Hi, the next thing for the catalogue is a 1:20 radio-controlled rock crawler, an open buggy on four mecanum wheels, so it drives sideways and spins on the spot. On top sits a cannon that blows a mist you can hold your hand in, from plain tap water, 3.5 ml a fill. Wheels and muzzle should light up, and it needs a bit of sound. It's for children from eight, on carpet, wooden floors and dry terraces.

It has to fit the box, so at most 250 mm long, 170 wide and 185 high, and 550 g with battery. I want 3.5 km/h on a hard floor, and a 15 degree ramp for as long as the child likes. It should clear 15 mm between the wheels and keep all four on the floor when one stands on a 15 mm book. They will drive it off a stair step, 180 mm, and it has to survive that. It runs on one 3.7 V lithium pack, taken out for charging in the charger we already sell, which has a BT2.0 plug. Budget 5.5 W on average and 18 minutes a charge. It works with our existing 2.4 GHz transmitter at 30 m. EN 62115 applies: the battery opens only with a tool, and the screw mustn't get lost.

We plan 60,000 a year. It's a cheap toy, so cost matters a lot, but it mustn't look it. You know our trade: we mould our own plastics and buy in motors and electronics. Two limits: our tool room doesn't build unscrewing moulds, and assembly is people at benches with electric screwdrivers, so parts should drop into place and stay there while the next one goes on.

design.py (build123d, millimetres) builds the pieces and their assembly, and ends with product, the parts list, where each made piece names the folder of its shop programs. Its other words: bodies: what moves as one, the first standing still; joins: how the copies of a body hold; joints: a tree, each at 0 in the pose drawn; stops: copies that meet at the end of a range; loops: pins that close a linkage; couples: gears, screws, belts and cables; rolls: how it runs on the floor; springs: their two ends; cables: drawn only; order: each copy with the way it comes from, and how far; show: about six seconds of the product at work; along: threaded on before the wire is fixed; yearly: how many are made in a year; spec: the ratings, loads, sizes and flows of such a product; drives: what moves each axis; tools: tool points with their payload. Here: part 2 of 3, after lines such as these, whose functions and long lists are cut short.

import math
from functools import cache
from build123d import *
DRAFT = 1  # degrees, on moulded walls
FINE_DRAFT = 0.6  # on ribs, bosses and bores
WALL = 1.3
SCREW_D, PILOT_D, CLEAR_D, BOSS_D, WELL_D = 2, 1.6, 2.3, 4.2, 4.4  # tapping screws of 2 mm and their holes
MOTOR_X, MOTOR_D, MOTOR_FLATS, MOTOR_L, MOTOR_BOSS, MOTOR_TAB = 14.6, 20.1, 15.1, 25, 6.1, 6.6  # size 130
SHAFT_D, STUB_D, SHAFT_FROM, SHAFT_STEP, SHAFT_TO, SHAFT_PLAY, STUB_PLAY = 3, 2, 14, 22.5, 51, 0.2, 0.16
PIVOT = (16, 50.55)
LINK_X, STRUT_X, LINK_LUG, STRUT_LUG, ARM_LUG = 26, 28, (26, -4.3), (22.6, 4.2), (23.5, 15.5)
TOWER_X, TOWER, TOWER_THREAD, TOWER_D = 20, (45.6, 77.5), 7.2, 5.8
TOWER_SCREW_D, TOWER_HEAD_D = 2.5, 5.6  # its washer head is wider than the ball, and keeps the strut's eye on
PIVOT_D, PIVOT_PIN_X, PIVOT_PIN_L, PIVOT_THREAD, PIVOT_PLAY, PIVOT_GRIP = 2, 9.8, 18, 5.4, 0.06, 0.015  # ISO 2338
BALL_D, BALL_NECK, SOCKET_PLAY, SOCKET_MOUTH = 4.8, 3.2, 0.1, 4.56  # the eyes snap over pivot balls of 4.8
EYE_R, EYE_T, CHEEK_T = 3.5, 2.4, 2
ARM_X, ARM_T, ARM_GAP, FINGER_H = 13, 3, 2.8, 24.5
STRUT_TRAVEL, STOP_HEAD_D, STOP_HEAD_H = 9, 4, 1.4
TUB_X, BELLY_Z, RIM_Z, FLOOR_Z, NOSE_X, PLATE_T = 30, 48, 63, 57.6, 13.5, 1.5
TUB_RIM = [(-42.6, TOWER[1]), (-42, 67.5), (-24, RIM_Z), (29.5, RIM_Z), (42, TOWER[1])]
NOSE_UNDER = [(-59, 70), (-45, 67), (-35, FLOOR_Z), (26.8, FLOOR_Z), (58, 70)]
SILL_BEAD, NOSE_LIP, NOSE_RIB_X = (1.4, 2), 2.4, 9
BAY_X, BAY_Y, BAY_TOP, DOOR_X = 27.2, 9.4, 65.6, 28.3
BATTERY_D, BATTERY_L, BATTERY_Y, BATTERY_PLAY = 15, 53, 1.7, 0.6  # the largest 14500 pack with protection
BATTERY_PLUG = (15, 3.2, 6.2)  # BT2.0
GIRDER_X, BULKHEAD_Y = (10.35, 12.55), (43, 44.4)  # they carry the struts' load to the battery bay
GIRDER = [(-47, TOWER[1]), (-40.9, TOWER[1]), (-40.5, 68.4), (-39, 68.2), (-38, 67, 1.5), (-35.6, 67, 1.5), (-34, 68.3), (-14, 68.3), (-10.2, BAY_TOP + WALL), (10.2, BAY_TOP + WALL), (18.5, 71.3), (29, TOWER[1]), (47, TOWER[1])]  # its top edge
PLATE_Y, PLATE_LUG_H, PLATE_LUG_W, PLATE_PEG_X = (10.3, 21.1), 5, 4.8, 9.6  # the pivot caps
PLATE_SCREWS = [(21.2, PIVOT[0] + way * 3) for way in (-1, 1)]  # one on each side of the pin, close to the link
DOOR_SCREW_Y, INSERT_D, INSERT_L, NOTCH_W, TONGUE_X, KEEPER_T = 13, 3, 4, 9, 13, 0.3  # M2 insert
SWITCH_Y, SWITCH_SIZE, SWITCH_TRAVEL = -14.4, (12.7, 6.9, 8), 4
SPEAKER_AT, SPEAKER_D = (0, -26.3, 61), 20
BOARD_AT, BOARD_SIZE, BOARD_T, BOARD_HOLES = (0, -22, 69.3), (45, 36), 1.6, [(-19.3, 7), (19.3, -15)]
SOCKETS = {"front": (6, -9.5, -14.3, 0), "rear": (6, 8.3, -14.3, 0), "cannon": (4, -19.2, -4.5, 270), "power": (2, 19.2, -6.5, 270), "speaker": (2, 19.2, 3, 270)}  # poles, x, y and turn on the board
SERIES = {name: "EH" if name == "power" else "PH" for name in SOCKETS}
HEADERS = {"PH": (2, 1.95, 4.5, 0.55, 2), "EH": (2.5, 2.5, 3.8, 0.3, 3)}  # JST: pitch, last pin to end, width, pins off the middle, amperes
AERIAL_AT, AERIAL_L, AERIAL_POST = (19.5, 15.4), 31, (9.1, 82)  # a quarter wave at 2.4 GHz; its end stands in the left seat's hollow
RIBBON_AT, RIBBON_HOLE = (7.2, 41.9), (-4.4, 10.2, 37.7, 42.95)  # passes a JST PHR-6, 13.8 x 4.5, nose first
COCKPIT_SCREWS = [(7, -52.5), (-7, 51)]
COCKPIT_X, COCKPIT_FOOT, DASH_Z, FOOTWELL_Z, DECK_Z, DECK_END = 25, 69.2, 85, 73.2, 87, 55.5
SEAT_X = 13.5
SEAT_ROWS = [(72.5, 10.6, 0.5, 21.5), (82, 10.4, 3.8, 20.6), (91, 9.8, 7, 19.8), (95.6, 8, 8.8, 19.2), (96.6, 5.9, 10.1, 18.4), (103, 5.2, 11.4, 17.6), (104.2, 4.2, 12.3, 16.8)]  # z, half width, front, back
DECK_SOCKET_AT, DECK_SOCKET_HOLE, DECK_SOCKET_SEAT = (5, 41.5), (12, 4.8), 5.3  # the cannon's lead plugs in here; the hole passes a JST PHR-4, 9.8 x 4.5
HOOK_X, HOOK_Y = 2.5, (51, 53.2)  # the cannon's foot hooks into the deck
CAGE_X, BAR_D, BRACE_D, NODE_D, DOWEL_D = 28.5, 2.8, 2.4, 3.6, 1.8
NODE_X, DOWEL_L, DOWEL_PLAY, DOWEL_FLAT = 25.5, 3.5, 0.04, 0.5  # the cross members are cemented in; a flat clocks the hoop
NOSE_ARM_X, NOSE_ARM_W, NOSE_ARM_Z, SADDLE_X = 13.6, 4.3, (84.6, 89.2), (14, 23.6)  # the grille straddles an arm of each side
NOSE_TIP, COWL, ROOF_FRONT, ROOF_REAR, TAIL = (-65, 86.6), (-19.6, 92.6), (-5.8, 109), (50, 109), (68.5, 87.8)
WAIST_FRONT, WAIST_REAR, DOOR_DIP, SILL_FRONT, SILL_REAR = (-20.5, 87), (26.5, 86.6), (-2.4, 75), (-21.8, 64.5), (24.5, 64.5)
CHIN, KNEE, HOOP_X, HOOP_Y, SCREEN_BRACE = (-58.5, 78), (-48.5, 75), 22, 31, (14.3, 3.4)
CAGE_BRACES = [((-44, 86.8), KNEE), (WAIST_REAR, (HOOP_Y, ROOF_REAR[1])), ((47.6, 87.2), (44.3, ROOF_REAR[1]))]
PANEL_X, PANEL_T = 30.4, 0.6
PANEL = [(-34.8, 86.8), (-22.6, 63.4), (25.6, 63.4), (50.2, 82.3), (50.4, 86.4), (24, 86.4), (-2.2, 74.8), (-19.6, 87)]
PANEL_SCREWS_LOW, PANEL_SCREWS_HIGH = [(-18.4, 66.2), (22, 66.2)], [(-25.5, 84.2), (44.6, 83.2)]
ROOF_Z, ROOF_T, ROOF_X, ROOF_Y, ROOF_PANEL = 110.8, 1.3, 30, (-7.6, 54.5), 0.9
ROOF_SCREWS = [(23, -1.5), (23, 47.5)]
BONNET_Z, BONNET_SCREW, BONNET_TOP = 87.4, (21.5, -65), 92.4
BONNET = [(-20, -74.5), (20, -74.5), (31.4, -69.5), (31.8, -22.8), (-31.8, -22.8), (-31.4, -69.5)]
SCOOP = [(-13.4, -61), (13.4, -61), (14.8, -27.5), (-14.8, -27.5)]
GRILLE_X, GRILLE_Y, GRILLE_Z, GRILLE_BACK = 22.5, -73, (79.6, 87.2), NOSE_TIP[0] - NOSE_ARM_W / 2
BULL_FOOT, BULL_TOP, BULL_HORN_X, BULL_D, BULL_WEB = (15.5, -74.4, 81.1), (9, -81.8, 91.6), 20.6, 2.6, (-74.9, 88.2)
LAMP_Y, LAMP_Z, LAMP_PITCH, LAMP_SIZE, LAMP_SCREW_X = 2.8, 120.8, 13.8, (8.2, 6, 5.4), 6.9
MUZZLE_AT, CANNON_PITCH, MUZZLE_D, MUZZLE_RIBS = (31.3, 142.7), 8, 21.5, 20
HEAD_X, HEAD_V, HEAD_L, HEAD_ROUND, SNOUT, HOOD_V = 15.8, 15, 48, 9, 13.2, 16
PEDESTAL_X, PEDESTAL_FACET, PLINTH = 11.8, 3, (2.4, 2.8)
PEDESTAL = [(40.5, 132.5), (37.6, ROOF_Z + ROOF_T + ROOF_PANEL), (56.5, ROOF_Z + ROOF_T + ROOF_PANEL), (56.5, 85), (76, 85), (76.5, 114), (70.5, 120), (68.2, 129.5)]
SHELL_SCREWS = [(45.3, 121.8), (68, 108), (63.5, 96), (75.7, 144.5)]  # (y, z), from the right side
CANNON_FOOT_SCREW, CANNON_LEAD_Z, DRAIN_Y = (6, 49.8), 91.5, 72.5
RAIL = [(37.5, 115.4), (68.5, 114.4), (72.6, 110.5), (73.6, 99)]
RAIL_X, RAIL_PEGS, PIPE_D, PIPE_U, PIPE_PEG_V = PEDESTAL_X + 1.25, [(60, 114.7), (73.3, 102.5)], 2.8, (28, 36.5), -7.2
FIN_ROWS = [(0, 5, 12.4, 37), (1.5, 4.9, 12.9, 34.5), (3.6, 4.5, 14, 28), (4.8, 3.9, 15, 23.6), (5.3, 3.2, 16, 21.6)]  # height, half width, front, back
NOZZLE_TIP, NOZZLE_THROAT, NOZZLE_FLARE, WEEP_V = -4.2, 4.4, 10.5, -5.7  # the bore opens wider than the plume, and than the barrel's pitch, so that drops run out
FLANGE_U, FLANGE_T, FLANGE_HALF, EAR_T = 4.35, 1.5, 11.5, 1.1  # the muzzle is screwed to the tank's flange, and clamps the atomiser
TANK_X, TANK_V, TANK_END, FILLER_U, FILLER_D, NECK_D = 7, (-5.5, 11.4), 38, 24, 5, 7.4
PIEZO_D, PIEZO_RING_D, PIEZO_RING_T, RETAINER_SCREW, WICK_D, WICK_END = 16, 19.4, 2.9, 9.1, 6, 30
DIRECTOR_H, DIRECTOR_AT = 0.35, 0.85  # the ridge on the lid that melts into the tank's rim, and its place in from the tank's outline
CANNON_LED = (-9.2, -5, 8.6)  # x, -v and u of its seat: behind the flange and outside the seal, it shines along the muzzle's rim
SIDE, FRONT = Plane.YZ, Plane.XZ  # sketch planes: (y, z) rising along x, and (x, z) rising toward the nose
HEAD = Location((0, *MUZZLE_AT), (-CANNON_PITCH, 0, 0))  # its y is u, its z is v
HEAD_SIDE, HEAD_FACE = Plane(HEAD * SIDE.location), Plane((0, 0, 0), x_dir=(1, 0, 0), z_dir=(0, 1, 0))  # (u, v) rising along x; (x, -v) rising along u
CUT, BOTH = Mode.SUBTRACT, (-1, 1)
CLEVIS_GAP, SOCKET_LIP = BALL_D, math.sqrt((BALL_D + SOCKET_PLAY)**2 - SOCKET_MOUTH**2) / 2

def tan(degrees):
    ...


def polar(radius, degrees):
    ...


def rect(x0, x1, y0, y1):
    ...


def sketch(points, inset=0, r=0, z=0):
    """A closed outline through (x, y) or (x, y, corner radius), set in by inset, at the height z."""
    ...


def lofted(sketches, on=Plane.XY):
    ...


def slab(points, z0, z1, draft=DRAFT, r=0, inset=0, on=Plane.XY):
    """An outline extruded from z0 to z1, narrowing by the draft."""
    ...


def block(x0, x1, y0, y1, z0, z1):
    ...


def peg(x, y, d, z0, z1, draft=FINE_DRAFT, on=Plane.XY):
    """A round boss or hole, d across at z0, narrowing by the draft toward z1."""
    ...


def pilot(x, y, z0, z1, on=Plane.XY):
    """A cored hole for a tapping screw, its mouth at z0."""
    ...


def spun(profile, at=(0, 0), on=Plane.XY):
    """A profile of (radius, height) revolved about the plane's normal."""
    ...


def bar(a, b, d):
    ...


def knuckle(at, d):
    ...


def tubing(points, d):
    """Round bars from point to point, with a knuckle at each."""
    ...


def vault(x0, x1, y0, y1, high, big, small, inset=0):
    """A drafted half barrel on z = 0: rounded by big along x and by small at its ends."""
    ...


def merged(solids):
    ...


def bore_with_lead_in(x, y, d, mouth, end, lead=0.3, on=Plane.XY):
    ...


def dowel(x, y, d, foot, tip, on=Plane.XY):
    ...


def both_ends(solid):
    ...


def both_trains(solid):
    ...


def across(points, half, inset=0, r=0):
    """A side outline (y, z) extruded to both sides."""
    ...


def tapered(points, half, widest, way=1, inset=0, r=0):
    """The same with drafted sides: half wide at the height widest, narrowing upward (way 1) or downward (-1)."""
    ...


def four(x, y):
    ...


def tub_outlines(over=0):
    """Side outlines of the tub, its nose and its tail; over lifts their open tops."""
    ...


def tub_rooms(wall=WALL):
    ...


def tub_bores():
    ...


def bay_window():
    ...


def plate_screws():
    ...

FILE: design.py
def make_chassis_tub():
    plate, lugs, top, inner = BELLY_Z + PLATE_T, BELLY_Z + PLATE_LUG_H, FLOOR_Z + WALL, TUB_X - WALL - 0.1
    hang = lambda x0, x1, y0, y1, end=plate: slab(rect(x0, x1, y0, y1), FLOOR_Z + 0.5, end, FINE_DRAFT)
    corners = lambda solid: [s for one in both_ends(solid) for s in both_trains(one)]
    with BuildPart() as tub:
        add([tapered(points, half, widest, -1) for points, half, widest in zip(tub_outlines(), (TUB_X, NOSE_X, NOSE_X), (RIM_Z, TOWER[1], TOWER[1]))])
        (out, high), (nose_y, nose_z), (chin_y, chin_z) = SILL_BEAD, *NOSE_UNDER[:2]
        add(both_ends(slab([(TUB_X - 1, RIM_Z - high), (TUB_X + out - 0.1, RIM_Z - high + 0.4, 0.8), (TUB_X + out, RIM_Z), (TUB_X - 1, RIM_Z)], -TUB_RIM[3][0], -TUB_RIM[2][0], 0, on=FRONT)))
        add(slab(rect(0.2 - NOSE_X, NOSE_X - 0.2, nose_y + 0.05, nose_y + 1.5), nose_z + 0.2, nose_z - NOSE_LIP, 2))
        add(both_ends(slab([(nose_y + 1, nose_z), (nose_y + 1, nose_z - NOSE_LIP + 0.3), (chin_y + 2.4, chin_z - 2), (chin_y, chin_z + 0.4)], NOSE_RIB_X - 0.55, NOSE_RIB_X + 0.55, 0, on=SIDE)))
        add(tub_rooms(), mode=CUT)
        add(slab(rect(-inner, inner, -50, 40), BELLY_Z - 1, FLOOR_Z, FINE_DRAFT), mode=CUT)
        add(both_trains(slab(rect(-inner - 0.5, inner + 0.5, BAY_Y + 2, PLATE_Y[1] + 1), BELLY_Z - 0.1, BELLY_Z + 1.2, 24)), mode=CUT)  # lead-in for the links' balls
        # battery bay with two cradles
        add([slab(rect(-x, x, -BAY_Y - 1.3, BAY_Y + 1.3), FLOOR_Z + 0.5, z, FINE_DRAFT) for x, z in ((BAY_X + 0.9, BAY_TOP + WALL), (inner + 0.6, RIM_Z - 0.1))] + [hang(-inner - 0.3, inner + 0.3, -BAY_Y - 1.4, BAY_Y + 1.4)])
        room = BATTERY_D + BATTERY_PLAY
        cradles = [slab(rect(x - 0.7, x + 0.7, -12, 12), BAY_TOP + 1, plate + room / 2 + 2, FINE_DRAFT) - peg(BATTERY_Y, plate + room / 2, room, -30, 30, 0, SIDE) for x in (-16, 16)]
        add(slab(rect(-BAY_X, BAY_X, -BAY_Y - 0.1, BAY_Y + 0.1), BELLY_Z, BAY_TOP, FINE_DRAFT).cut(*cradles), mode=CUT)
        # seats, posts and bosses for the pivot caps, the door's boss, and the switch's pocket
        (x, far), y = PLATE_SCREWS[-1], PIVOT[0]
        for seat in (hang(ARM_X + ARM_GAP / 2 + 0.1, x, y - 0.7, y + 0.7, lugs), hang(x - 1.4, x + 1.4, BAY_Y + 1, far, lugs), hang(PLATE_PEG_X - 2.1, ARM_X - ARM_GAP / 2, y - 2, y + 2, lugs)):
            add(corners(seat))
        add(corners(hang(x - 1.4, x + 1.4, BAY_Y + 1, far, top + 0.7)))
        add([peg(x, y, BOSS_D + 0.2, FLOOR_Z + 0.5, z) for x, y in plate_screws() for z in (lugs, top + 0.8)] + [peg(0, DOOR_SCREW_Y, 2 * INSERT_D + 0.2, FLOOR_Z + 0.5, plate + KEEPER_T)])
        long, wide = SWITCH_SIZE[0] / 2 + 0.1, SWITCH_SIZE[1] / 2 + 0.1
        add(hang(-long - 1.2, long + 1.2, SWITCH_Y - wide - 1.3, -BAY_Y - 1))
        add(slab(rect(-long - 0.05, long + 0.05, SWITCH_Y - wide - 0.05, SWITCH_Y + wide + 0.05), BELLY_Z, FLOOR_Z, FINE_DRAFT), mode=CUT)
        add(both_ends(block(TONGUE_X - 1.1, TONGUE_X + 1.1, -BAY_Y - 2, -BAY_Y + 1, BELLY_Z, plate + 2.9)), mode=CUT)
        add([pilot(x, y, lugs, lugs + 5.6) for x, y in plate_screws()] + [bore_with_lead_in(x, y, DOWEL_D + 0.1, lugs, lugs + 3) for x, y in four(PLATE_PEG_X, PIVOT[0])], mode=CUT)
        add([bore_with_lead_in(0, DOOR_SCREW_Y, INSERT_D, plate + KEEPER_T, plate + KEEPER_T + INSERT_L), peg(0, DOOR_SCREW_Y, CLEAR_D + 0.2, plate, FLOOR_Z)], mode=CUT)
        # ears for the cage, strut towers, bosses for board and cockpit, the loudspeaker's seat
        for y, z in PANEL_SCREWS_LOW:
            add(both_ends(slab(rect(22.8, CAGE_X - 1.45, y - 2.2, y + 2.2), FLOOR_Z + 0.5, z + 2.2, FINE_DRAFT)) + both_ends(slab(rect(26, inner + 0.8, y - 0.6, y + 0.6), FLOOR_Z + 0.5, RIM_Z - 0.2, FINE_DRAFT)))
        add(corners(peg(*TOWER, TOWER_D, NOSE_X - WALL + 0.05, TOWER_X - CLEVIS_GAP / 2, 0, SIDE)))
        posts = [(BOARD_AT[0] + x, BOARD_AT[1] + y, BOARD_AT[2]) for x, y in BOARD_HOLES] + [(x, y, TOWER[1]) for x, y in COCKPIT_SCREWS]
        hull = merged(tub_rooms(WALL / 3))
        add([peg(x, y, BOSS_D, z, FLOOR_Z, -FINE_DRAFT) & hull for x, y, z in posts + [(-BOARD_HOLES[1][0], BOARD_AT[1] + BOARD_HOLES[1][1], BOARD_AT[2])]])
        add(peg(14, -6, 3, BAY_TOP + 1, BOARD_AT[2]))
        x, (y, z) = BOARD_AT[0] + AERIAL_AT[0], AERIAL_POST  # a channel that holds the aerial upright
        add(slab(rect(x - 1.8, x + 1.8, y - 1.1, y + 1.5), BAY_TOP + 0.6, z, FINE_DRAFT) - slab(rect(x - 0.5, x + 0.5, y - 2, y + 0.3), BAY_TOP + WALL + 2, z + 1, -FINE_DRAFT))
        # two girders from tower to tower, a bulkhead between each pair of towers, and a column round each tower screw
        foot = [(47, FLOOR_Z), (BAY_Y + 0.6, FLOOR_Z), (BAY_Y + 0.6, BAY_TOP + 0.6), (-BAY_Y - 0.6, BAY_TOP + 0.6), (-BAY_Y - 0.6, FLOOR_Z), (-47, FLOOR_Z)]
        girder = across(GIRDER + foot, TUB_X) & slab(rect(*GIRDER_X, -50, 50), FLOOR_Z, TOWER[1] + 1, FINE_DRAFT)
        half = [(4, BULKHEAD_Y[1]), (GIRDER_X[0] + 0.5, TOWER[0] + 0.6), (GIRDER_X[1] - 0.5, TOWER[0] + 0.6), (GIRDER_X[1] - 0.5, BULKHEAD_Y[0])]
        bulkhead = slab(half + [(-x, y) for x, y in half[::-1]], 64, TOWER[1] + 1.8, FINE_DRAFT)
        column = slab([(TOWER[0] - 2.5, 64), (TOWER[0] + 2.5, 64), (TOWER[0] + 2.35, TOWER[1] + 2.4, 2.2), (TOWER[0] - 2.35, TOWER[1] + 2.4, 2.2)], 0, NOSE_X, 0, on=SIDE)
        column &= slab(rect(TOWER_X - BALL_D / 2 - TOWER_THREAD - 0.3, NOSE_X - 0.7, 30, 60), 64, TOWER[1] + 3, FINE_DRAFT)
        add([s & hull for s in both_ends(girder) + [s for one in (bulkhead, *both_ends(column)) for s in both_trains(one)]])
        add([pilot(x, y, z, z - 5.6) for x, y, z in posts], mode=CUT)
        r, seat = SPEAKER_D / 2, SPEAKER_AT[2]
        add(spun([(r - 1.6, top - 0.5), (r + 1.3, top - 0.5), (r + 1.25, seat + 1.4), (r + 0.15, seat + 1.4), (r + 0.1, seat), (r - 1.6, seat)], SPEAKER_AT[:2]) & hull)
        add([slab(rect(-w, w, SPEAKER_AT[1] + y - 0.9, SPEAKER_AT[1] + y + 0.9), FLOOR_Z - 0.1, top + 0.1, 0, 0.8) for y, w in ((3, 6.4), (0, 7.4), (-3, 6.4))], mode=CUT)
        # ways for the leads with their plugs, and for the wishbones' fingers
        add(both_trains(slab(rect(*RIBBON_HOLE), FLOOR_Z, 70, 0, 0.4)) + [bay_window()], mode=CUT)
        add(slab(rect(-5.7, 5.7, SWITCH_Y - 2.2, SWITCH_Y + 2.2), FLOOR_Z - 0.1, top + 5, 0, 0.5), mode=CUT)
        add(both_trains(slab(rect(-2, 2, 46.5, 56.4), 60, 74, 0, 0.8)), mode=CUT)
        add(tub_bores(), mode=CUT)
    return tub.part


def pivot_pin_bores():
    """The pin slides through the barrel, and is lightly pressed into the inner lug as far as its floor; in the car the tub's wall keeps it in."""
    free, tight, lug, mouth = (PIVOT_D + PIVOT_PLAY) / 2, (PIVOT_D - PIVOT_GRIP) / 2, ARM_X - ARM_GAP / 2, LINK_X - BALL_D / 2
    profile = [(0, PIVOT_PIN_X), (tight, PIVOT_PIN_X), (tight, lug - 0.3), (free, lug), (free, mouth - 0.3), (free + 0.3, mouth), (free + 0.3, 60), (0, 60)]
    return both_ends(spun(profile, (PIVOT[0], PIVOT[1] - BELLY_Z), SIDE))


def make_pivot_cap():  # carries the pivot pins in closed bores; its notch takes the switch's lever in front and the door's ear at the rear
    (near, far), end, y0, y1 = PLATE_Y, LINK_X - BALL_D / 2, PIVOT[0] - PLATE_LUG_W / 2, PIVOT[0] + PLATE_LUG_W / 2
    inner, outer, x = ARM_X - ARM_GAP / 2, ARM_X + ARM_GAP / 2, PLATE_SCREWS[0][0] - 2.2
    with BuildPart() as cap:
        with BuildSketch():
            Polygon(*rect(-end, end, near, far), align=None)
            with Locations((0, near)):
                RectangleRounded(NOTCH_W, 13.2, 0.8, mode=CUT)
            with Locations((-ARM_X, far), (ARM_X, far)):
                Rectangle(ARM_GAP, 2 * (far - PIVOT[0] + EYE_R), mode=CUT)
                Rectangle(ARM_GAP + 0.2, ARM_GAP + 0.2, rotation=45, mode=CUT)  # lead-in
        extrude(amount=PLATE_T)
        lugs = [[(PLATE_PEG_X - 1.8, y0), (inner, y0), (inner, y1 - 0.6), (inner - 0.6, y1), (PLATE_PEG_X - 1.8, y1)],
                [(outer, y0), (x, y0), (x, near + 0.65), (end, near + 0.65), (end, far), (x, far), (x, y1), (outer + 0.6, y1), (outer, y1 - 0.6)]]
        add([s for lug in lugs for s in both_ends(slab(lug, PLATE_T, PLATE_LUG_H, FINE_DRAFT))])
        add(both_ends(dowel(PLATE_PEG_X, PIVOT[0], DOWEL_D, PLATE_LUG_H, PLATE_LUG_H + 2)))
        add(pivot_pin_bores() + [peg(way * x, y, CLEAR_D - 0.1, -1, PLATE_LUG_H + 1, 0) for x, y in PLATE_SCREWS for way in BOTH], mode=CUT)
    return cap.part


def make_battery_door():  # two tongues hook over the front cap
    edge = PLATE_Y[0] - 0.15
    with BuildPart() as door:
        with BuildSketch():
            RectangleRounded(2 * DOOR_X, 2 * edge, 1)
            with Locations((0, edge)):
                RectangleRounded(NOTCH_W - 0.5, 12.2, 1)
            with Locations((0, DOOR_SCREW_Y)):
                Circle(CLEAR_D / 2, mode=CUT)
        extrude(amount=PLATE_T)
        add(both_ends(slab([(-edge + 3, PLATE_T), (-edge + 2.6, PLATE_T + 1.2), (-edge - 1.8, PLATE_T + 1.2), (-edge - 1.8, PLATE_T + 0.25), (-edge, PLATE_T + 0.05), (-edge, PLATE_T)], TONGUE_X - 0.9, TONGUE_X + 0.9, 0, on=SIDE)))
    return door.part


# ---------------------------------------------------------------- cockpit

def under_cockpit():
    y, z = -TOWER[0], TOWER[1] + 0.05  # with a notch over the strut towers
    hem = [(-70, z), (y - 3.4, z), (y - 3.1, z + 3.1), (-42.3, z + 3.1), (-42.1, COCKPIT_FOOT), (24, COCKPIT_FOOT), (36, DECK_Z - 4.5), (70, DECK_Z - 4.5)]
    return [across([*hem, (70, 50), (-70, 50)], 60), slab(rect(-NOSE_X - 0.3, NOSE_X + 0.3, -43.5, -39), COCKPIT_FOOT - 1, z)]


def cockpit_body(wall=0):
    """Cover over the board, footwell, rear deck, the lid of the nose and both seats; with a wall, the room inside."""
    side = [(-41.9, 60), (-41.4, DASH_Z, 2), (-13, DASH_Z, 3), (-1, FOOTWELL_Z), (17, FOOTWELL_Z), (20.5, DECK_Z, 2), (DECK_END - 0.2, DECK_Z, 2), (DECK_END + 0.3, 60)]
    lid = [(-59.5, 60), (-59, DASH_Z - 1, 2), (-36, DASH_Z - 1), (-36, 60)]
    rows = []
    for k, (z, half, front, back) in enumerate(SEAT_ROWS):
        dip = (1.8, 1.8, 1.8, 1.2, 0.7, 0.3, 0.2)[k]
        if not wall:
            rows.append(sketch([(-half, front), (-0.7 * half, front), (-0.48 * half, front + dip), (0.48 * half, front + dip), (0.7 * half, front), (half, front), (half, back, 2), (-half, back, 2)], r=0.19 * half, z=z))
        elif k < len(SEAT_ROWS) - 1:
            rows.append(sketch(rect(-half, half, front + dip, back), wall + 0.1, 2, z - (3 if k == 0 else 1 if k > 2 else 0)))
    seats = [lofted(rows).translate((way * SEAT_X, 0, 0)) for way in BOTH]
    if wall:  # the seats' hollows open into the deck's
        seats += both_ends(slab(rect(SEAT_X - 8.3, SEAT_X + 8.3, 14, 24), COCKPIT_FOOT - 1, DECK_Z - wall - 0.1))
    return [tapered(side, COCKPIT_X, COCKPIT_FOOT, 1, wall), tapered(lid, NOSE_X, TOWER[1], 1, wall), *seats]


def cockpit_vents():
    return [s for z in (72.6, 75.4) for s in both_ends(slab(rect(-38.5, -29.5, z - 0.7, z + 0.7), COCKPIT_X - 1.7, 60, 0, 0.5, on=SIDE))]


def make_cockpit():
    with BuildPart() as cockpit:
        add(cockpit_body())
        add([slab(rect(way * SEAT_X - 4.6, way * SEAT_X + 4.6, y - 0.45, y + 3), z - 2.6, z, 0) for way in BOTH for y, z in ((4.2, 78.5), (6.3, 84.5), (8.4, 90.5))])  # pleats
        add([slab(rect(x - 1, x + 1, 26, 52), DECK_Z - 0.5, DECK_Z + 0.7, 10, 0.8) for x in (-17, 17)])
        add(cockpit_body(WALL), mode=CUT)
        add(under_cockpit(), mode=CUT)
        for (x, y), top in zip(COCKPIT_SCREWS, (DASH_Z - 1, DECK_Z)):  # wells for its screws
            add(peg(x, y, WELL_D + 2.3, top - 0.5, TOWER[1]))
            add([peg(x, y, WELL_D, top + 1, TOWER[1] + 1.6), peg(x, y, CLEAR_D, TOWER[1], top, 0)], mode=CUT)
        add([bore_with_lead_in(way * HOOP_X, HOOP_Y, 2, DECK_Z, DECK_Z - 2, 0.5) for way in BOTH], mode=CUT)
        long, wide = (size / 2 for size in DECK_SOCKET_HOLE)
        add(slab(rect(-long, long, -wide, wide), DECK_Z - 2, DECK_Z + 2, 0, 0.1).translate((*DECK_SOCKET_AT, 0)), mode=CUT)
        add(slab(rect(-HOOK_X - 0.2, HOOK_X + 0.2, HOOK_Y[0] - 0.2, HOOK_Y[1] + 0.2), DECK_Z - 2, DECK_Z + 2, 0, 0.2), mode=CUT)
        add(cockpit_vents(), mode=CUT)
    return cockpit.part


# ---------------------------------------------------------------- cage and panels

def cage_pilots():
    return [peg(x, y, PILOT_D, ROOF_Z - 5.3, ROOF_Z + 40, 0) for x, y in ROOF_SCREWS] + [peg(*BONNET_SCREW, PILOT_D, NOSE_ARM_Z[0] - 0.2, ROOF_Z + 40, 0)]


def dowel_flat(y, z, play=0):
    return block(NODE_X + 0.4, CAGE_X + 2, y - 2, y + 2, z + DOWEL_FLAT + play, z + 2)


def cage_side(way):
    """One flat side of the cage; the cross members plug into it."""
    at = lambda points: [(CAGE_X, *p) for p in points]
    hoop, bottom = (HOOP_Y, ROOF_REAR[1]), CAGE_X - 1.4
    with BuildPart() as cage:
        add(tubing(at([NOSE_TIP, WAIST_FRONT, COWL, ROOF_FRONT, ROOF_REAR, TAIL, WAIST_REAR, DOOR_DIP]), BAR_D))
        add(tubing(at([CHIN, KNEE, SILL_FRONT, SILL_REAR]), BAR_D - 0.2))
        add([bar(*at(ends), BRACE_D) for ends in (*CAGE_BRACES, (NOSE_TIP, CHIN), (SILL_FRONT, WAIST_FRONT), (DOOR_DIP, WAIST_FRONT))])
        add(bar(*at([SILL_REAR, CAGE_BRACES[2][0]]), BRACE_D - 0.2))
        add([peg(*p, NODE_D, CAGE_X, x, FINE_DRAFT, SIDE) for p in (COWL, ROOF_FRONT, hoop) for x in (NODE_X, CAGE_X + 1.5)])
        add(block(NODE_X + 0.1, CAGE_X, ROOF_FRONT[0], ROOF_SCREWS[0][1], ROOF_FRONT[1] - 1.3, ROOF_FRONT[1] + 1.3))
        arm = rect(NOSE_TIP[0] - NOSE_ARM_W / 2, NOSE_TIP[0] + NOSE_ARM_W / 2, NOSE_ARM_Z[0], NOSE_ARM_Z[1] + 0.06)
        add([slab(arm, CAGE_X, x, FINE_DRAFT, 0.7, on=SIDE) for x in (NOSE_ARM_X, CAGE_X + 1)])
        add([peg(*p, BOSS_D + 0.2, CAGE_X, x, FINE_DRAFT, SIDE) for p in PANEL_SCREWS_LOW for x in (bottom - 0.05, PANEL_X)])
        add([peg(*p, BOSS_D + 0.2, CAGE_X, x, FINE_DRAFT, SIDE) for p in PANEL_SCREWS_HIGH for x in (COCKPIT_X, PANEL_X)])
        add([slab(rect(y - 2.1, y + 2.1, ROOF_Z - 4.9, ROOF_Z + 0.04), CAGE_X, x - 2.1, FINE_DRAFT, 0.6, on=SIDE) for x, y in ROOF_SCREWS])
        add(peg(*TAIL, BAR_D - 0.1, CAGE_X, PEDESTAL_X - WALL - 0.4, FINE_DRAFT, SIDE))  # reaches into the cannon's foot
        holes = [bore_with_lead_in(*p, DOWEL_D, NODE_X, NODE_X + DOWEL_L + 0.1, on=SIDE) for p in (COWL, ROOF_FRONT, hoop)]
        add([*holes[:2], holes[2] - dowel_flat(*hoop, DOWEL_PLAY / 2)], mode=CUT)
        add(block(0, BAY_X + 1, -BAY_Y - 2, BAY_Y + 2, RIM_Z, BAY_TOP + 2), mode=CUT)  # clears the battery bay
        add([peg(*p, d, 20, 40, 0, SIDE) for places, d in ((PANEL_SCREWS_LOW, CLEAR_D), (PANEL_SCREWS_HIGH, PILOT_D)) for p in places], mode=CUT)
        add(cage_pilots(), mode=CUT)
        if way < 0:
            mirror(about=Plane.YZ, mode=Mode.REPLACE)
    return cage.part


def make_cage_left():
    return cage_side(1)


def make_cage_right():
    return cage_side(-1)


def cross_bar(y, z):
    """A bar across the cage with a dowel at each end."""
    return merged([peg(y, z, BAR_D, -NODE_X, NODE_X, 0, SIDE), *both_ends(dowel(y, z, DOWEL_D - DOWEL_PLAY, NODE_X, NODE_X + DOWEL_L, SIDE))])


def make_windscreen_frame():  # y up its slope from the cowl
    high = math.dist(COWL, ROOF_FRONT)
    with BuildPart() as frame:
        add([cross_bar(0, 0), cross_bar(high, 0)])
        add([bar((way * SCREEN_BRACE[0], 0, 0), (way * SCREEN_BRACE[1], high, 0), BRACE_D) for way in BOTH])
    return frame.part


def make_roll_hoop():  # z down from its top bar
    leg = ROOF_REAR[1] - DECK_Z
    with BuildPart() as hoop:
        add(cross_bar(0, 0))
        add(both_ends(dowel_flat(0, 0).translate((-0.4, 0, 0))), mode=CUT)
        add([spun([(0, 0), (BRACE_D / 2, 0), (BRACE_D / 2, -leg + 0.1), (0.9, -leg + 0.1), (0.9, -leg - 1.3), (0.6, -leg - 1.6), (0, -leg - 1.6)], (way * HOOP_X, 0)) for way in BOTH])
    return hoop.part


def grille_shell(wall=0):
    return slab(rect(-GRILLE_X, GRILLE_X, *GRILLE_Z), -GRILLE_BACK - bool(wall), -GRILLE_Y - wall, DRAFT, 2, wall, FRONT)


def saddle_rooms():
    """The channel for each arm of the cage, with its lead-in and the hole for the bonnet's screw."""
    back, top = GRILLE_BACK + NOSE_ARM_W, NOSE_ARM_Z[1]
    channel = slab([(GRILLE_BACK, 60), (back + 0.6, 60), (back + 0.6, top - 3.2), (back, top - 2.4), (back, top), (GRILLE_BACK, top)], SADDLE_X[0], SADDLE_X[1] + 1, 0, on=SIDE)
    return both_ends(merged([channel, peg(*BONNET_SCREW, CLEAR_D, top - 1, BONNET_TOP - WALL + 0.1, 0)]))


def bull_bar():
    flip, (x0, y0, z0), (x1, y1, z1) = lambda p: (-p[0], *p[1:]), BULL_FOOT, BULL_TOP
    corner, horn, top = (BULL_HORN_X, y0, z0), (BULL_HORN_X, y0, GRILLE_Z[1] - 2), GRILLE_Z[1] + 0.08
    way = [flip(horn), flip(corner), corner, horn]
    backs = [bar(p, (p[0], GRILLE_Y + 0.3, p[2]), BULL_D + 0.14) for p in way]
    backs += [block(min(a[0], b[0]) - w, max(a[0], b[0]) + w, y0, GRILLE_Y + 0.3, min(a[2], b[2]) - h, max(a[2], b[2]) + h) for a, b, (w, h) in zip(way, way[1:], ((1.31, 0), (0, 1.31), (1.31, 0)))]
    side = Vector(z1 - z0, x0 - x1).normalized() * (BULL_D / 2 + 0.05)
    web = slab([(x0 + side.X, z0 + side.Y), (x1 + side.X, z1 + side.Y), (x1 - side.X, z1 - side.Y), (x0 - side.X, z0 - side.Y)], -GRILLE_Y - 0.3, -y1, FINE_DRAFT, on=FRONT)
    web &= across([(GRILLE_Y + 0.3, z0), (GRILLE_Y + 0.3, top), (BULL_WEB[0], top), BULL_WEB, (y1 + 0.4, z1 - 0.6), (y0, z0)], GRILLE_X)
    return tubing(way, BULL_D) + backs + both_ends(web) + both_ends(bar(BULL_FOOT, BULL_TOP, BULL_D - 0.2)) + tubing([flip(BULL_TOP), BULL_TOP], BULL_D)


def make_grille():  # one moulding with the bull bar
    (low, high), (x0, x1), top = GRILLE_Z, SADDLE_X, BONNET_TOP - WALL
    with BuildPart() as grille:
        add(grille_shell())
        add(slab(rect(0.2 - x0, x0 - 0.2, high - 1, high + 0.08), -GRILLE_Y, -GRILLE_BACK, on=FRONT))
        add([s for y in (GRILLE_BACK - 1.5, GRILLE_BACK + NOSE_ARM_W + 1.5) for s in both_ends(slab(rect(x0, x1, high - 1.2, top + 0.02), -GRILLE_BACK, -y, FINE_DRAFT, on=FRONT))])  # saddles
        add([s for x in (x0 + 0.9, GRILLE_X - 2.4) for s in both_ends(slab([(GRILLE_BACK - 1, high - 0.5), (GRILLE_BACK - 1, top - 0.2), (GRILLE_BACK - 4.4, high - 0.5)], x - 0.6, x + 0.6, 0, on=SIDE))])
        add([grille_shell(WALL), *saddle_rooms()], mode=CUT)
        add(both_ends(slab(rect(13.2, 19, low + 3.2, high - 0.8), -GRILLE_Y - 0.3, -GRILLE_Y + 0.7, 15, 0.8, on=FRONT)))  # headlamps
        slots = [rect(-9, 9, high - 2.8, high - 1.5), [(-10, low + 3), (-1.8, low + 3), (-0.7, low + 4), (-10, low + 4)], [(1.8, low + 3), (10, low + 3), (10, low + 4), (0.7, low + 4)]]
        add([slab(s, 70, 75, 0, 0.3, on=FRONT) for s in slots], mode=CUT)
        add(bull_bar())
    return grille.part


def bonnet_body(wall=0):
    """The bonnet with its scoop; with a wall, the room inside, which is open at the rear."""
    plan = lambda past: [(x, y + past * (y > -30)) for x, y in BONNET]
    rings = ((0, BONNET_Z - 2 * bool(wall)), (0.1, BONNET_Z + 2.4 - wall / 4), (1.1, BONNET_Z + 4 - wall * 0.7), (3.6, BONNET_TOP - wall))
    skin = lofted([sketch(plan(inset + 3 * wall), inset + wall * (1, 1, 0.7, 0.2)[k], 5.6, z) for k, (inset, z) in enumerate(rings)])
    scoop = slab(SCOOP, BONNET_TOP - 2.6, BONNET_TOP + 4, 24, 5.4, wall - 1.1) & across([(-70, 80), (-70, BONNET_TOP + 0.3), (-20, BONNET_TOP + 4.3), (-20, 80)], 30, wall)
    return [skin, scoop]


def make_bonnet():
    with BuildPart() as bonnet:
        add(bonnet_body())
        add(both_ends(slab([(17.6, -59), (21, -59), (25.4, -25), (18.4, -25)], BONNET_TOP - 0.4, BONNET_TOP + 0.7, 50, 1.6)))  # creases
        add(bonnet_body(WALL), mode=CUT)
        add(both_ends(slab(rect(20, 21.4, -26, COWL[0] + 1), BONNET_TOP - WALL + 0.1, BONNET_Z + 1.2, 0)))  # tongues under the cowl bar
        add(slab(rect(-8.6, 8.6, -45, -34), BONNET_Z, BONNET_TOP + 6, 0, 2.6), mode=CUT)
        add([peg(way * BONNET_SCREW[0], BONNET_SCREW[1], CLEAR_D, BONNET_Z, BONNET_TOP + 1, 0) for way in BOTH], mode=CUT)
    return bonnet.part


def visor_side(drop=0):
    return [(-13, ROOF_Z - 2.3 - drop), (ROOF_Y[0], ROOF_Z + ROOF_T - 0.2 - drop), (ROOF_Y[0] + 1.5, ROOF_Z + ROOF_T - 0.1 - drop)]


def roof_panel(wall=0):
    top = ROOF_Z + ROOF_T
    return slab(rect(-20.6, 20.6, -4.6, ROOF_Y[1] - 0.9), top - 0.2 - wall * 1.3, top + ROOF_PANEL - wall, 35, 3, wall * 0.6)


def make_roof():
    plan = rect(-ROOF_X, ROOF_X, *ROOF_Y)
    with BuildPart() as roof:
        add(lofted([sketch(plan, inset, 2.4, ROOF_Z + z) for inset, z in ((0, 0), (0.05, 0.7), (0.9, ROOF_T))]))
        add(roof_panel())
        visor = [(-28, ROOF_Y[0] + 2), (-28, ROOF_Y[0]), (-6, -12.6, 6), (6, -12.6, 6), (28, ROOF_Y[0]), (28, ROOF_Y[0] + 2)]
        add(across(visor_side() + [(ROOF_Y[0] + 1.5, ROOF_Z), (ROOF_Y[0], ROOF_Z - 0.5), (-13, ROOF_Z - 3.8)], ROOF_X) & slab(visor, 100, 120, 0))
        add(roof_panel(ROOF_T), mode=CUT)
        add([peg(way * LAMP_SCREW_X, LAMP_Y, BOSS_D, ROOF_Z + 1.5, ROOF_Z - 2.2) for way in BOTH])
        holes = [(LAMP_SCREW_X, LAMP_Y, PILOT_D), (*CANNON_FOOT_SCREW, CLEAR_D), *[(x, y, CLEAR_D) for x, y in ROOF_SCREWS]]
        add([peg(way * x, y, d, ROOF_Z - 3, ROOF_Z + 4, 0) for x, y, d in holes for way in BOTH], mode=CUT)
    return roof.part


def lamp_bar_holes():
    return [peg(way * LAMP_SCREW_X, 0, CLEAR_D, -0.1, 40, 0) for way in BOTH]


def make_lamp_bar():  # stands on z = 0; the lamps are dummies, hollow from behind
    (wide, high, deep), z = LAMP_SIZE, LAMP_Z - ROOF_Z - ROOF_T - ROOF_PANEL
    with BuildPart() as lamps:
        add([slab(rect(-LAMP_PITCH - 2.6, LAMP_PITCH + 2.6, 0, 1.9), 0, way * 2.3, FINE_DRAFT, 0.7, on=FRONT) for way in BOTH])
        for x in (-LAMP_PITCH, 0, LAMP_PITCH):
            face = rect(x - wide / 2, x + wide / 2, z - high / 2, z + high / 2)
            add([slab(face, 0, way * deep / 2, 2, 1, on=FRONT) for way in BOTH])
            add([slab(face, deep / 2 - 0.1, deep / 2 + 0.7, 50, 1.9, 0.7, FRONT), spun([(0, 1), (1.9, 1), (1.8, 2.4), (1.3, 3), (1.3, z - high / 2 + 0.5), (0, z - high / 2 + 0.5)], (x, 0))])
            add(slab(face, -deep / 2, deep / 2 - 1, DRAFT, 1.6, WALL, FRONT), mode=CUT)
        add(lamp_bar_holes(), mode=CUT)
    return lamps.part


def make_side_panel():  # the same blank on both sides
    with BuildPart() as panel:
        with BuildSketch():
            add(Face(sketch(PANEL, r=0.8)))
            with Locations(*PANEL_SCREWS_LOW, *PANEL_SCREWS_HIGH):
                Circle(CLEAR_D / 2, mode=CUT)
        extrude(amount=PANEL_T, dir=(0, 0, 1))
    return panel.part

# ---------------------------------------------------------------- mist cannon

def cannon_body(wall=0):
    """Snout, hood, barrel, rear ring, side box and pedestal of the left shell; with a wall, the room inside."""
    chevron = slab([(4, 20), (13, -1), (6, -20), (30, -20), (30, 20)], -1, 20, inset=wall)
    head = [vault(0, 18, -SNOUT, SNOUT, SNOUT, 5, 1.2, wall), vault(5.5, 18, -HOOD_V, HOOD_V, HEAD_X + 0.9, HEAD_ROUND + 0.5, 0.9, wall) & chevron,
            vault(13.5, HEAD_L - 1, -HEAD_V, HEAD_V, HEAD_X, HEAD_ROUND, 1, wall), vault(42, HEAD_L, -HEAD_V - 0.6, HEAD_V + 1.6, HEAD_X + 0.6, HEAD_ROUND + 0.4, 2.2, wall),
            slab(rect(25, 45, -5.4, 4.6), 5, HEAD_X + 2.6 - wall, 2, 1.6, wall - 0.4), slab(rect(15, 38, 9, HOOD_V - 0.05), 0, 5.6 - wall, DRAFT, 0, wall)]
    x, u = PEDESTAL_X - PEDESTAL_FACET - 1.4 * wall, 10.4
    facet = HEAD * slab([(x - 1, u - 1), (x + 8, u + 8), (x + 8, u - 1)], -40, 0, 0)
    return [HEAD_SIDE * s for s in head] + [slab(PEDESTAL, 0, PEDESTAL_X - wall, FINE_DRAFT, 0, wall, SIDE) - facet]


def cannon_notches():
    """Openings in the seam: muzzle, filler, lead, and a drain that also lets the air in."""
    return [HEAD * peg(0, 0, MUZZLE_D + 0.2, -1, 2, 0, HEAD_FACE), HEAD * peg(0, FILLER_U, NECK_D + 0.3, HEAD_V - 2, HOOD_V + 1, 0),
            peg(0, CANNON_LEAD_Z, 3.2, -PEDESTAL[2][0] + 0.3, -PEDESTAL[2][0] - 2, 0, FRONT), peg(0, DRAIN_Y, 4, PEDESTAL[3][1] - 0.3, PEDESTAL[3][1] + 2, 0)]


def cannon_pilot():
    return peg(*CANNON_FOOT_SCREW, PILOT_D, PEDESTAL[1][1] + 5.4, 40, 0)


def cannon_shell(way):
    rib = lambda points: slab(points, HEAD_X + 2.6, 0, FINE_DRAFT, on=HEAD_SIDE)
    with BuildPart() as inside:  # ribs that hold the tank
        add(cannon_body(WALL))
        add(rib(rect(FLANGE_U + FLANGE_T - 0.1, FLANGE_U + FLANGE_T + 1.3, -5.5, 1.5)) & block(TANK_X + 1.5, 30, 0, 99, 0, 199), mode=CUT)
        add(rib(rect(TANK_END - 3.9, TANK_END - 2.5, -20, 20)) - HEAD * block(-TANK_X, TANK_X, 20, 40, TANK_V[0], 20), mode=CUT)
        add(rib(rect(44.5, HEAD_L, 6.9, 9.5)), mode=CUT)
        add([peg(y, z, WELL_D + 2 if way < 0 else BOSS_D, 0, HEAD_X, -FINE_DRAFT, SIDE) for y, z in SHELL_SCREWS], mode=CUT)
        x, y = CANNON_FOOT_SCREW
        add(slab(rect(y - 2.1, y + 2.1, PEDESTAL[1][1], PEDESTAL[1][1] + 4.6), PEDESTAL_X, x - 2.2, FINE_DRAFT, on=SIDE), mode=CUT)
    with BuildPart() as shell:
        add(cannon_body())
        add([spun([(2, 10), (3.5, 10), (3.4, HEAD_X + 2, 0.4), (2.1, HEAD_X + 2, 0.4)], (16, -2), HEAD_SIDE), spun([(1.7, 10), (2.7, 10), (2.6, SNOUT + 0.8), (1.8, SNOUT + 0.8)], (6.4, 0), HEAD_SIDE)])
        add([slab(rect(u0, u0 + 1.2, -5, 4.2), HEAD_X + 2.4, HEAD_X + 3.1, 10, on=HEAD_SIDE) for u0 in (27, 29.2, 31.4, 33.6)])
        add([slab(rect(58.2, 67, z, z + 1.4), PEDESTAL_X - 0.3, PEDESTAL_X + 0.8, 10, on=SIDE) for z in (100, 102.2, 104.4)])
        add([slab(outline, PEDESTAL_X - 0.3, PEDESTAL_X + 0.9, 15, 0.8, on=SIDE) for outline in (rect(65.5, 75.4, 90, 96.6), rect(48, 55, 117.2, 122.6), rect(57, 67.5, 117.2, 121))])
        add(slab(rect(2, 13, -3.9, -2.7), SNOUT - 0.3, SNOUT + 0.7, 10, on=HEAD_SIDE))  # rib along the snout
        (y, z), (out, high) = PEDESTAL[1], PLINTH
        add(slab([(y - out, z), (y + 3.2, z), (y + 3.2, z + high), (y - out + 0.8, z + high), (y - out, z + high - 0.8)], 0, PEDESTAL_X - 0.2, FINE_DRAFT, on=SIDE))
        add(spun([(0.8, PEDESTAL_X - 0.3), (2, PEDESTAL_X - 0.3), (1.8, PEDESTAL_X + 1.2), (0.9, PEDESTAL_X + 1.2)], (69.8, 101.4), SIDE))
        add([slab(rect(58.2, 63.6, z, z + 1.4), PEDESTAL_X - 0.3, PEDESTAL_X + 0.8, 10, on=SIDE) for z in (89, 91.2, 93.4, 95.6, 97.8)])
        (near, far), wall, z = HOOK_Y, PEDESTAL[3][0] + 0.6, DECK_Z + 0.3
        add(slab([(wall, z), (far, z), (far, z - 1.9), (far - 0.4, z - 2.3), (near + 0.4, z - 2.3), (near, z - 1.9), (near, z + 2.4, 1), (wall, z + 2.4)], 0, HOOK_X, FINE_DRAFT, on=SIDE))  # hook
        add(inside.part, mode=CUT)
        (y, z), r = TAIL, BAR_D / 2 - 0.2  # a slot that drops over the cage's tail peg
        fork = [(y - r - 0.8, z - 3), (y + r + 0.8, z - 3), (y + r, z - 1), (y + r, z + r, r - 0.05), (y - r, z + r, r - 0.05), (y - r, z - 1)]
        add(cannon_notches() + [cannon_pilot(), slab(fork, PEDESTAL_X - 2, 20, 0, on=SIDE)], mode=CUT)
        add([peg(*p, DOWEL_D - 0.3, PEDESTAL_X - 2, 20, 0, SIDE) for p in RAIL_PEGS] + [peg(u0, PIPE_PEG_V, DOWEL_D - 0.3, HEAD_X - 2, 20, 0, HEAD_SIDE) for u0 in PIPE_U], mode=CUT)
        if way > 0:
            add([peg(y, z, BOSS_D - 0.2, 0, -1, 0, SIDE) for y, z in SHELL_SCREWS])
            add([pilot(y, z, -1, 5.4, SIDE) for y, z in SHELL_SCREWS], mode=CUT)
        else:
            add([s for y, z in SHELL_SCREWS for s in (peg(y, z, WELL_D - 0.2, 2.5, 20, -FINE_DRAFT, SIDE), peg(y, z, CLEAR_D, 0, 3, 0, SIDE), peg(y, z, BOSS_D + 0.05, -1, 1.1, 0, SIDE))], mode=CUT)
            mirror(about=Plane.YZ, mode=Mode.REPLACE)
    return shell.part


def make_cannon_left():
    return cannon_shell(1)


def make_cannon_right():
    return cannon_shell(-1)


def cannon_rail(way):
    with BuildPart() as rail:
        add(tubing([(RAIL_X, *p) for p in RAIL], BRACE_D))
        add([peg(*p, DOWEL_D - 0.34, RAIL_X, PEDESTAL_X - WALL - 0.3, 0, SIDE) for p in RAIL_PEGS])
        if way < 0:
            mirror(about=Plane.YZ, mode=Mode.REPLACE)
    return rail.part


def make_cannon_rail_left():
    return cannon_rail(1)


def make_cannon_rail_right():
    return cannon_rail(-1)


def make_cannon_pipe():  # x outward, y as the head's v; it curls under the barrel
    bend, centre = HEAD_ROUND + PIPE_D / 2 + 0.15, (HEAD_X - HEAD_ROUND, HEAD_ROUND - HEAD_V)
    spot = lambda angle: (centre[0] + polar(bend, angle)[0], centre[1] + polar(bend, angle)[1], 0)
    with BuildPart() as pipe:
        with BuildLine() as way:
            Line((spot(0)[0], -5.6), spot(0))
            ThreePointArc(spot(0), spot(-25), spot(-50))
        with BuildSketch(Plane(way.line @ 0, z_dir=way.line % 0)):
            Circle(PIPE_D / 2)
        sweep()
        add([knuckle(spot(-50), PIPE_D + 0.1), peg(PIPE_PEG_V, 0, DOWEL_D - 0.34, spot(0)[0], HEAD_X - WALL - 0.2, 0, SIDE)])
    return pipe.part


def flange_corners():
    """Two screws on one diagonal, and on the other a peg that lets the muzzle fit one way only."""
    return [(RETAINER_SCREW, RETAINER_SCREW), (-RETAINER_SCREW, -RETAINER_SCREW)], (-RETAINER_SCREW, RETAINER_SCREW)


def piezo_room():
    """The atomiser's cup, and the notch for its leads."""
    r, floor = PIEZO_RING_D / 2 + 0.15, FLANGE_U - PIEZO_RING_T
    return [spun([(0, floor), (r, floor), (r + 0.05, FLANGE_U - 0.3), (r + 0.3, FLANGE_U), (0, FLANGE_U)]), block(-1.2, 1.2, r - 1, FLANGE_HALF + 0.2, floor + 0.8, FLANGE_U)]


def make_muzzle():  # z back along the barrel; the disc sprays straight out through its short nozzle
    r, floor, shoulder, ear = MUZZLE_D / 2, FLANGE_U - PIEZO_RING_T, WALL + 0.25, FLANGE_U - EAR_T
    mouth, (screws, key) = NOZZLE_THROAT / 2 + (floor - NOZZLE_TIP) * tan(NOZZLE_FLARE), flange_corners()
    with BuildPart() as muzzle:
        add(spun([(NOZZLE_THROAT / 2, floor), (mouth, NOZZLE_TIP), (mouth + 0.9, NOZZLE_TIP, 0.5), (4.9, -1, 3), (4.95, 0.2), (r - 0.9, 0.1), (r - 0.8, -0.5), (r - 0.04, -0.5), (r, shoulder),
                  (FLANGE_HALF - 0.15, shoulder), (FLANGE_HALF - 0.1, FLANGE_U), (NOZZLE_THROAT / 2, FLANGE_U)]))
        add([peg(x, y, 4.1, ear, 0, -DRAFT) for x, y in screws], mode=CUT)
        add(slab(rect(-FLANGE_HALF, FLANGE_HALF, -FLANGE_HALF, FLANGE_HALF), ear, FLANGE_U, 0, 3.3))
        with PolarLocations(0, MUZZLE_RIBS, start_angle=180 / MUZZLE_RIBS):
            add(slab([(4.6, -0.3), (r - 0.6, -0.85), (r - 0.6, 0.85), (4.6, 0.3)], 0.4, -0.45, 8))
        add(piezo_room() + [peg(x, y, CLEAR_D - 0.1, ear, FLANGE_U, 0) for x, y in screws] + [peg(*key, DOWEL_D + 0.1, ear, FLANGE_U, 0)], mode=CUT)
        add(peg(0, -WEEP_V, 1.1, -1, floor, 0), mode=CUT)  # drains the room before the disc
    return muzzle.part


def tank_section():
    return rect(-TANK_X, TANK_X, -TANK_V[1], -TANK_V[0])


def tank_filler():
    return Solid.make_cylinder(FILLER_D / 2, 40, Plane((0, -TANK_V[1] + WALL + 0.5, FILLER_U), z_dir=(0, -1, 0)))


def tank_pilots():
    return [pilot(x, y, FLANGE_U, FLANGE_U + 5.6) for x, y in flange_corners()[0]]


def make_tank():  # z is the head's u, -y its v
    back, (screws, key), (x, y, seat) = FLANGE_U + FLANGE_T, flange_corners(), CANNON_LED
    with BuildPart() as tank:
        add([slab(tank_section(), back, TANK_END, FINE_DRAFT, 2), slab(rect(-FLANGE_HALF, FLANGE_HALF, -FLANGE_HALF, FLANGE_HALF), FLANGE_U, back, 0, 3.3)])
        add([peg(*p, BOSS_D, back, FLANGE_U + 5.6) for p in screws] + [dowel(*key, DOWEL_D, FLANGE_U, FLANGE_U - EAR_T - 0.4)])
        add([peg(x, y, 4.9, back, seat), slab(rect(-RETAINER_SCREW - 1, 1 - TANK_X, -RETAINER_SCREW - 1, y), back, seat - 0.2, FINE_DRAFT)])  # holds the lamp, and ties the upper boss to the tank
        add(peg(0, FILLER_U, NECK_D, TANK_V[1] - 0.6, HOOD_V - 0.1, on=FRONT))  # the neck reaches through the shells, so that spills run off outside
        guides = [slab(rect(-0.7, 0.7, WICK_D / 2 - 0.05, 9), back, WICK_END + 1, FINE_DRAFT).rotate(Axis.Z, a) for a in (0, 90, 270)]
        add(slab(tank_section(), TANK_END, back, FINE_DRAFT, 2, WALL + 0.1).cut(*guides), mode=CUT)
        add([peg(0, 0, WICK_D + 0.1, FLANGE_U, back + 0.1, 0), tank_filler(), bore_with_lead_in(x, y, 3.06, seat, FLANGE_U, 0.15), *tank_pilots()], mode=CUT)
        add(block(-1.2, 1.2, PIEZO_RING_D / 2, FLANGE_HALF + 1, FLANGE_U, back), mode=CUT)  # passes the disc's leads
    return tank.part


def energy_director():
    """A closed ridge of 90 degrees on the lid's welding face, drawn as moulded."""
    flank = lambda way: lofted([sketch(tank_section(), DIRECTOR_AT + way * half, 2, z) for half, z in ((DIRECTOR_H + 0.02, TANK_END), (0.02, TANK_END - DIRECTOR_H))])
    return flank(-1) - flank(1)


def make_tank_lid():  # welded on by ultrasound; its post carries the wick's spring
    with BuildPart() as lid:
        add([slab(tank_section(), TANK_END, TANK_END + 1.2, 0, 2, 0.2), slab(tank_section(), TANK_END, TANK_END - 0.8, 10, 2, WALL + 0.12), peg(0, 0, 3.6, TANK_END, TANK_END - 3.4, 3)])
        add(energy_director())
    return lid.part


def make_filler_plug():  # the grey fin is its grip; y is the head's u, z its v
    foot, r, under = HOOD_V + 0.02, FILLER_D / 2 + 0.3, TANK_V[1] - WALL - 0.2  # squeezed by 13%; its bead catches under the tank's wall
    with BuildPart() as plug:
        add(lofted([sketch([(-half, front, 2.6), (half, front, 2.6), (half - 0.6, back, 1.6), (-half + 0.6, back, 1.6)], z=foot + z) for z, half, front, back in FIN_ROWS]))
        add(spun([(0, foot), (r, foot), (r, under), (r + 0.25, under - 0.4), (r - 0.6, under - 1.6), (0, under - 1.6)], (0, FILLER_U)))
        add(peg(0, FILLER_U, 1.1, 0, 30, 0), mode=CUT)  # vent
    return plug.part


# ---------------------------------------------------------------- main board and bought parts

def make_main_board():
    with BuildPart() as board:
        with BuildSketch():
            RectangleRounded(*BOARD_SIZE, 1.5)
            with Locations(*BOARD_HOLES):
                Circle(1.1, mode=CUT)
        extrude(amount=BOARD_T)
    return board.part


def pan_screw(shank, head, high):
    """A pan head with a cross recess over the profile of its shank."""
    with BuildPart() as screw:
        add(spun([*shank, (head / 2, 0), (head / 2, high * 0.55), (head * 0.34, high), (0, high)]))
        add([slab(rect(-a, a, -b, b), high, high * 0.4, 0) for a, b in ((head * 0.27, 0.25), (0.25, head * 0.27))], mode=CUT)
    return screw.part


def tapping_shank(d, long):
    return [(0, -long), (0.1 * d, -long), (d / 2, 0.8 * d - long), (d / 2, 0)]


def make_screw(long):
    return pan_screw(tapping_shank(SCREW_D, long), 3.8, 1.66)


def make_stop_screw():
    return pan_screw(tapping_shank(1.7, 5), STOP_HEAD_D, STOP_HEAD_H)


def make_tower_screw():
    with BuildPart() as screw:
        add(pan_screw(tapping_shank(TOWER_SCREW_D, BALL_D + TOWER_THREAD), 4.2, 2.1))
        add(peg(0, 0, TOWER_HEAD_D, 0, 0.7, 0))
    return screw.part


def make_door_screw():  # ISO 7045
    return pan_screw([(0, -6), (SCREW_D / 2 - 0.25, -6), (SCREW_D / 2, -5.75), (SCREW_D / 2, 0)], 4, 1.6)


def make_insert():
    with BuildPart() as insert:
        Cylinder(INSERT_D / 2, INSERT_L, align=(Align.CENTER, Align.CENTER, Align.MAX))
        Cylinder(SCREW_D / 2, 2 * INSERT_L, mode=CUT)
    return insert.part


def make_pivot_ball(pin):
    with BuildPart() as ball:
        Sphere(BALL_D / 2)
        Cylinder(BALL_NECK / 2 + (pin - PIVOT_D) / 4, BALL_D)
        Cylinder(pin / 2 + 0.03, BALL_D, mode=CUT)
    return ball.part


def make_pin(d, long):
    with BuildPart() as pin:
        Cylinder(d / 2, long, align=(Align.CENTER, Align.CENTER, Align.MIN))
        chamfer(pin.edges().filter_by(GeomType.CIRCLE), 0.2)
    return pin.part


def make_motor():
    with BuildPart() as motor:
        for less, long in ((0, MOTOR_L - 5), (1, MOTOR_L)):  # can and end cap
            with BuildSketch():
                Circle((MOTOR_D - less) / 2)
                Rectangle(MOTOR_FLATS - less, MOTOR_D + 1, mode=Mode.INTERSECT)
            extrude(amount=-long)
        fillet(motor.faces().sort_by(Axis.Z)[-1].edges(), 0.9)
        add([peg(0, 0, MOTOR_BOSS, -1, 1.6, 0), peg(0, 0, 9.9, 1 - MOTOR_L, -MOTOR_L - 2.3, 0), *[block(-1, 1, y - 0.2, y + 0.2, -MOTOR_L, -MOTOR_L - 3) for y in (-MOTOR_TAB, MOTOR_TAB)]])
        add(peg(0, 0, STUB_D + 0.04, -2.6, 2, 0), mode=CUT)
    return motor.part


def make_motor_shaft():  # its knurl is drawn plain
    with BuildPart() as shaft:
        add(spun([(0, -2.5), (STUB_D / 2, -2.5), (STUB_D / 2, 8.8), (STUB_D / 2 - 0.2, 9), (0, 9)]))
    return shaft.part


def make_led():
    with BuildPart() as led:
        add([spun([(0, 0), (1.9, 0), (1.9, 1), (1.5, 1), (1.5, 5.16, 1.35), (0, 5.16)]), block(-1.5, -1, -0.25, 0.25, -4, 0), block(1, 1.5, -0.25, 0.25, -4, 0)])
    return led.part


def make_battery():
    with BuildPart() as battery:
        Cylinder(BATTERY_D / 2, BATTERY_L)
        fillet(battery.edges().filter_by(GeomType.CIRCLE), 1)
    return battery.part


def make_battery_plug():  # both keyed halves, plugged together and drawn as one
    with BuildPart() as plug:
        Box(*BATTERY_PLUG)
    return plug.part


def make_switch_body():
    long, wide, high = SWITCH_SIZE
    with BuildPart() as body:
        add([block(-long / 2, long / 2, -wide / 2, wide / 2, 0, high), *[block(x - 0.6, x + 0.6, -0.2, 0.2, -3.2, 0) for x in (-4.7, 0, 4.7)]])
        add(block(-4.1, 4.1, -1.6, 1.6, high - 1, high), mode=CUT)
    return body.part


def make_switch_lever():
    with BuildPart() as lever:
        add(block(-4, 0, -1.5, 1.5, SWITCH_SIZE[2] - 0.95, SWITCH_SIZE[2] + 4))
    return lever.part


def make_speaker():
    r = SPEAKER_D / 2
    with BuildPart() as speaker:
        add(spun([(0, -1.2), (3.6, -1.4), (r - 1.6, -0.4), (r - 1.6, 0), (r, 0), (r, -1), (r - 1.9, -1), (7.7, -2.5), (5, -2.5), (5, -4, 0.5), (0, -4)]))
        add(block(-1.9, 1.9, -7, -5.3, -3.1, -2.4))
    return speaker.part


def header_room(name):
    """Half the length and half the width of the room that a header has for its plug."""
    pitch, end, wide, _, _ = HEADERS[SERIES[name]]
    return (SOCKETS[name][0] - 1) * pitch / 2 + end - 0.5, wide / 2 - 0.5


def make_socket(name):  # the slot in its side keys the plug
    long, wide = header_room(name)
    with BuildPart() as socket:
        add(block(-long - 0.5, long + 0.5, -wide - 0.5, wide + 0.5, 0, 6))
        add([block(-long, long, -wide, wide, 1.5, 6), block(1.65 - long, long - 1.65, -3, 0, 2.5, 6)], mode=CUT)
    return socket.part


def make_deck_socket():  # for wires; it snaps into the deck, under its flange, with two arms
    (long, wide), hole = header_room("cannon"), DECK_SOCKET_HOLE[0] / 2 - 0.05
    arm = [(long, -1.5), (hole - 0.5, -1.5), (hole, -0.5), (hole, 1.5), (hole + 0.45, DECK_SOCKET_SEAT - WALL - 0.05), (hole, DECK_SOCKET_SEAT - WALL - 0.05), (hole, DECK_SOCKET_SEAT - 0.3),
           (hole - 0.45, DECK_SOCKET_SEAT - 0.3), (hole - 0.45, -0.7), (long, -0.7)]
    with BuildPart() as socket:
        add([block(-long - 0.5, long + 0.5, -wide - 0.5, wide + 0.5, -1.5, 6), block(-hole - 0.6, hole + 0.6, -wide - 1.3, wide + 1.3, DECK_SOCKET_SEAT, 6)])
        add(both_ends(slab(arm, -1.2, 1.2, 0, on=FRONT)))
        add([block(-long, long, -wide, wide, 1.5, 6), block(1.65 - long, long - 1.65, -wide - 0.55, 0, 2.5, 6)], mode=CUT)
    return socket.part


def make_plug(name):  # its friction lock is drawn as a tight fit
    long, wide = (half + 0.02 for half in header_room(name))
    with BuildPart() as plug:
        add([block(-long, long, -wide, wide, 1.5, 8), block(1.75 - long, long - 1.75, -wide - 0.48, 0, 3, 8), block(-long - 0.43, long + 0.43, -wide, wide, 6.8, 8)])
    return plug.part


def make_screw_keeper():  # keeps the door's screw in the door
    with BuildPart() as keeper:
        add(spun([(SCREW_D / 2 - 0.03, 0), (BOSS_D / 2, 0), (BOSS_D / 2, KEEPER_T), (SCREW_D / 2 - 0.03, KEEPER_T)]))
    return keeper.part


def make_piezo_disc():
    with BuildPart() as disc:
        Cylinder(PIEZO_D / 2, 0.6)
    return disc.part


def make_piezo_ring():  # drawn free: the muzzle squeezes it by a sixth
    half, r = PIEZO_RING_T / 2 + 0.28, PIEZO_RING_D / 2
    with BuildPart() as ring:
        add(spun([(6.4, half), (8.6, half), (r, half - 0.8), (r, 0.8 - half), (8.6, -half), (6.4, -half), (5.8, -0.3), (PIEZO_D / 2, -0.3), (PIEZO_D / 2, 0.3), (5.8, 0.3)]))
    return ring.part


def make_wick():
    with BuildPart() as wick:
        add(peg(0, 0, WICK_D, FLANGE_U - PIEZO_RING_T / 2 + 0.3, WICK_END, 0))
    return wick.part
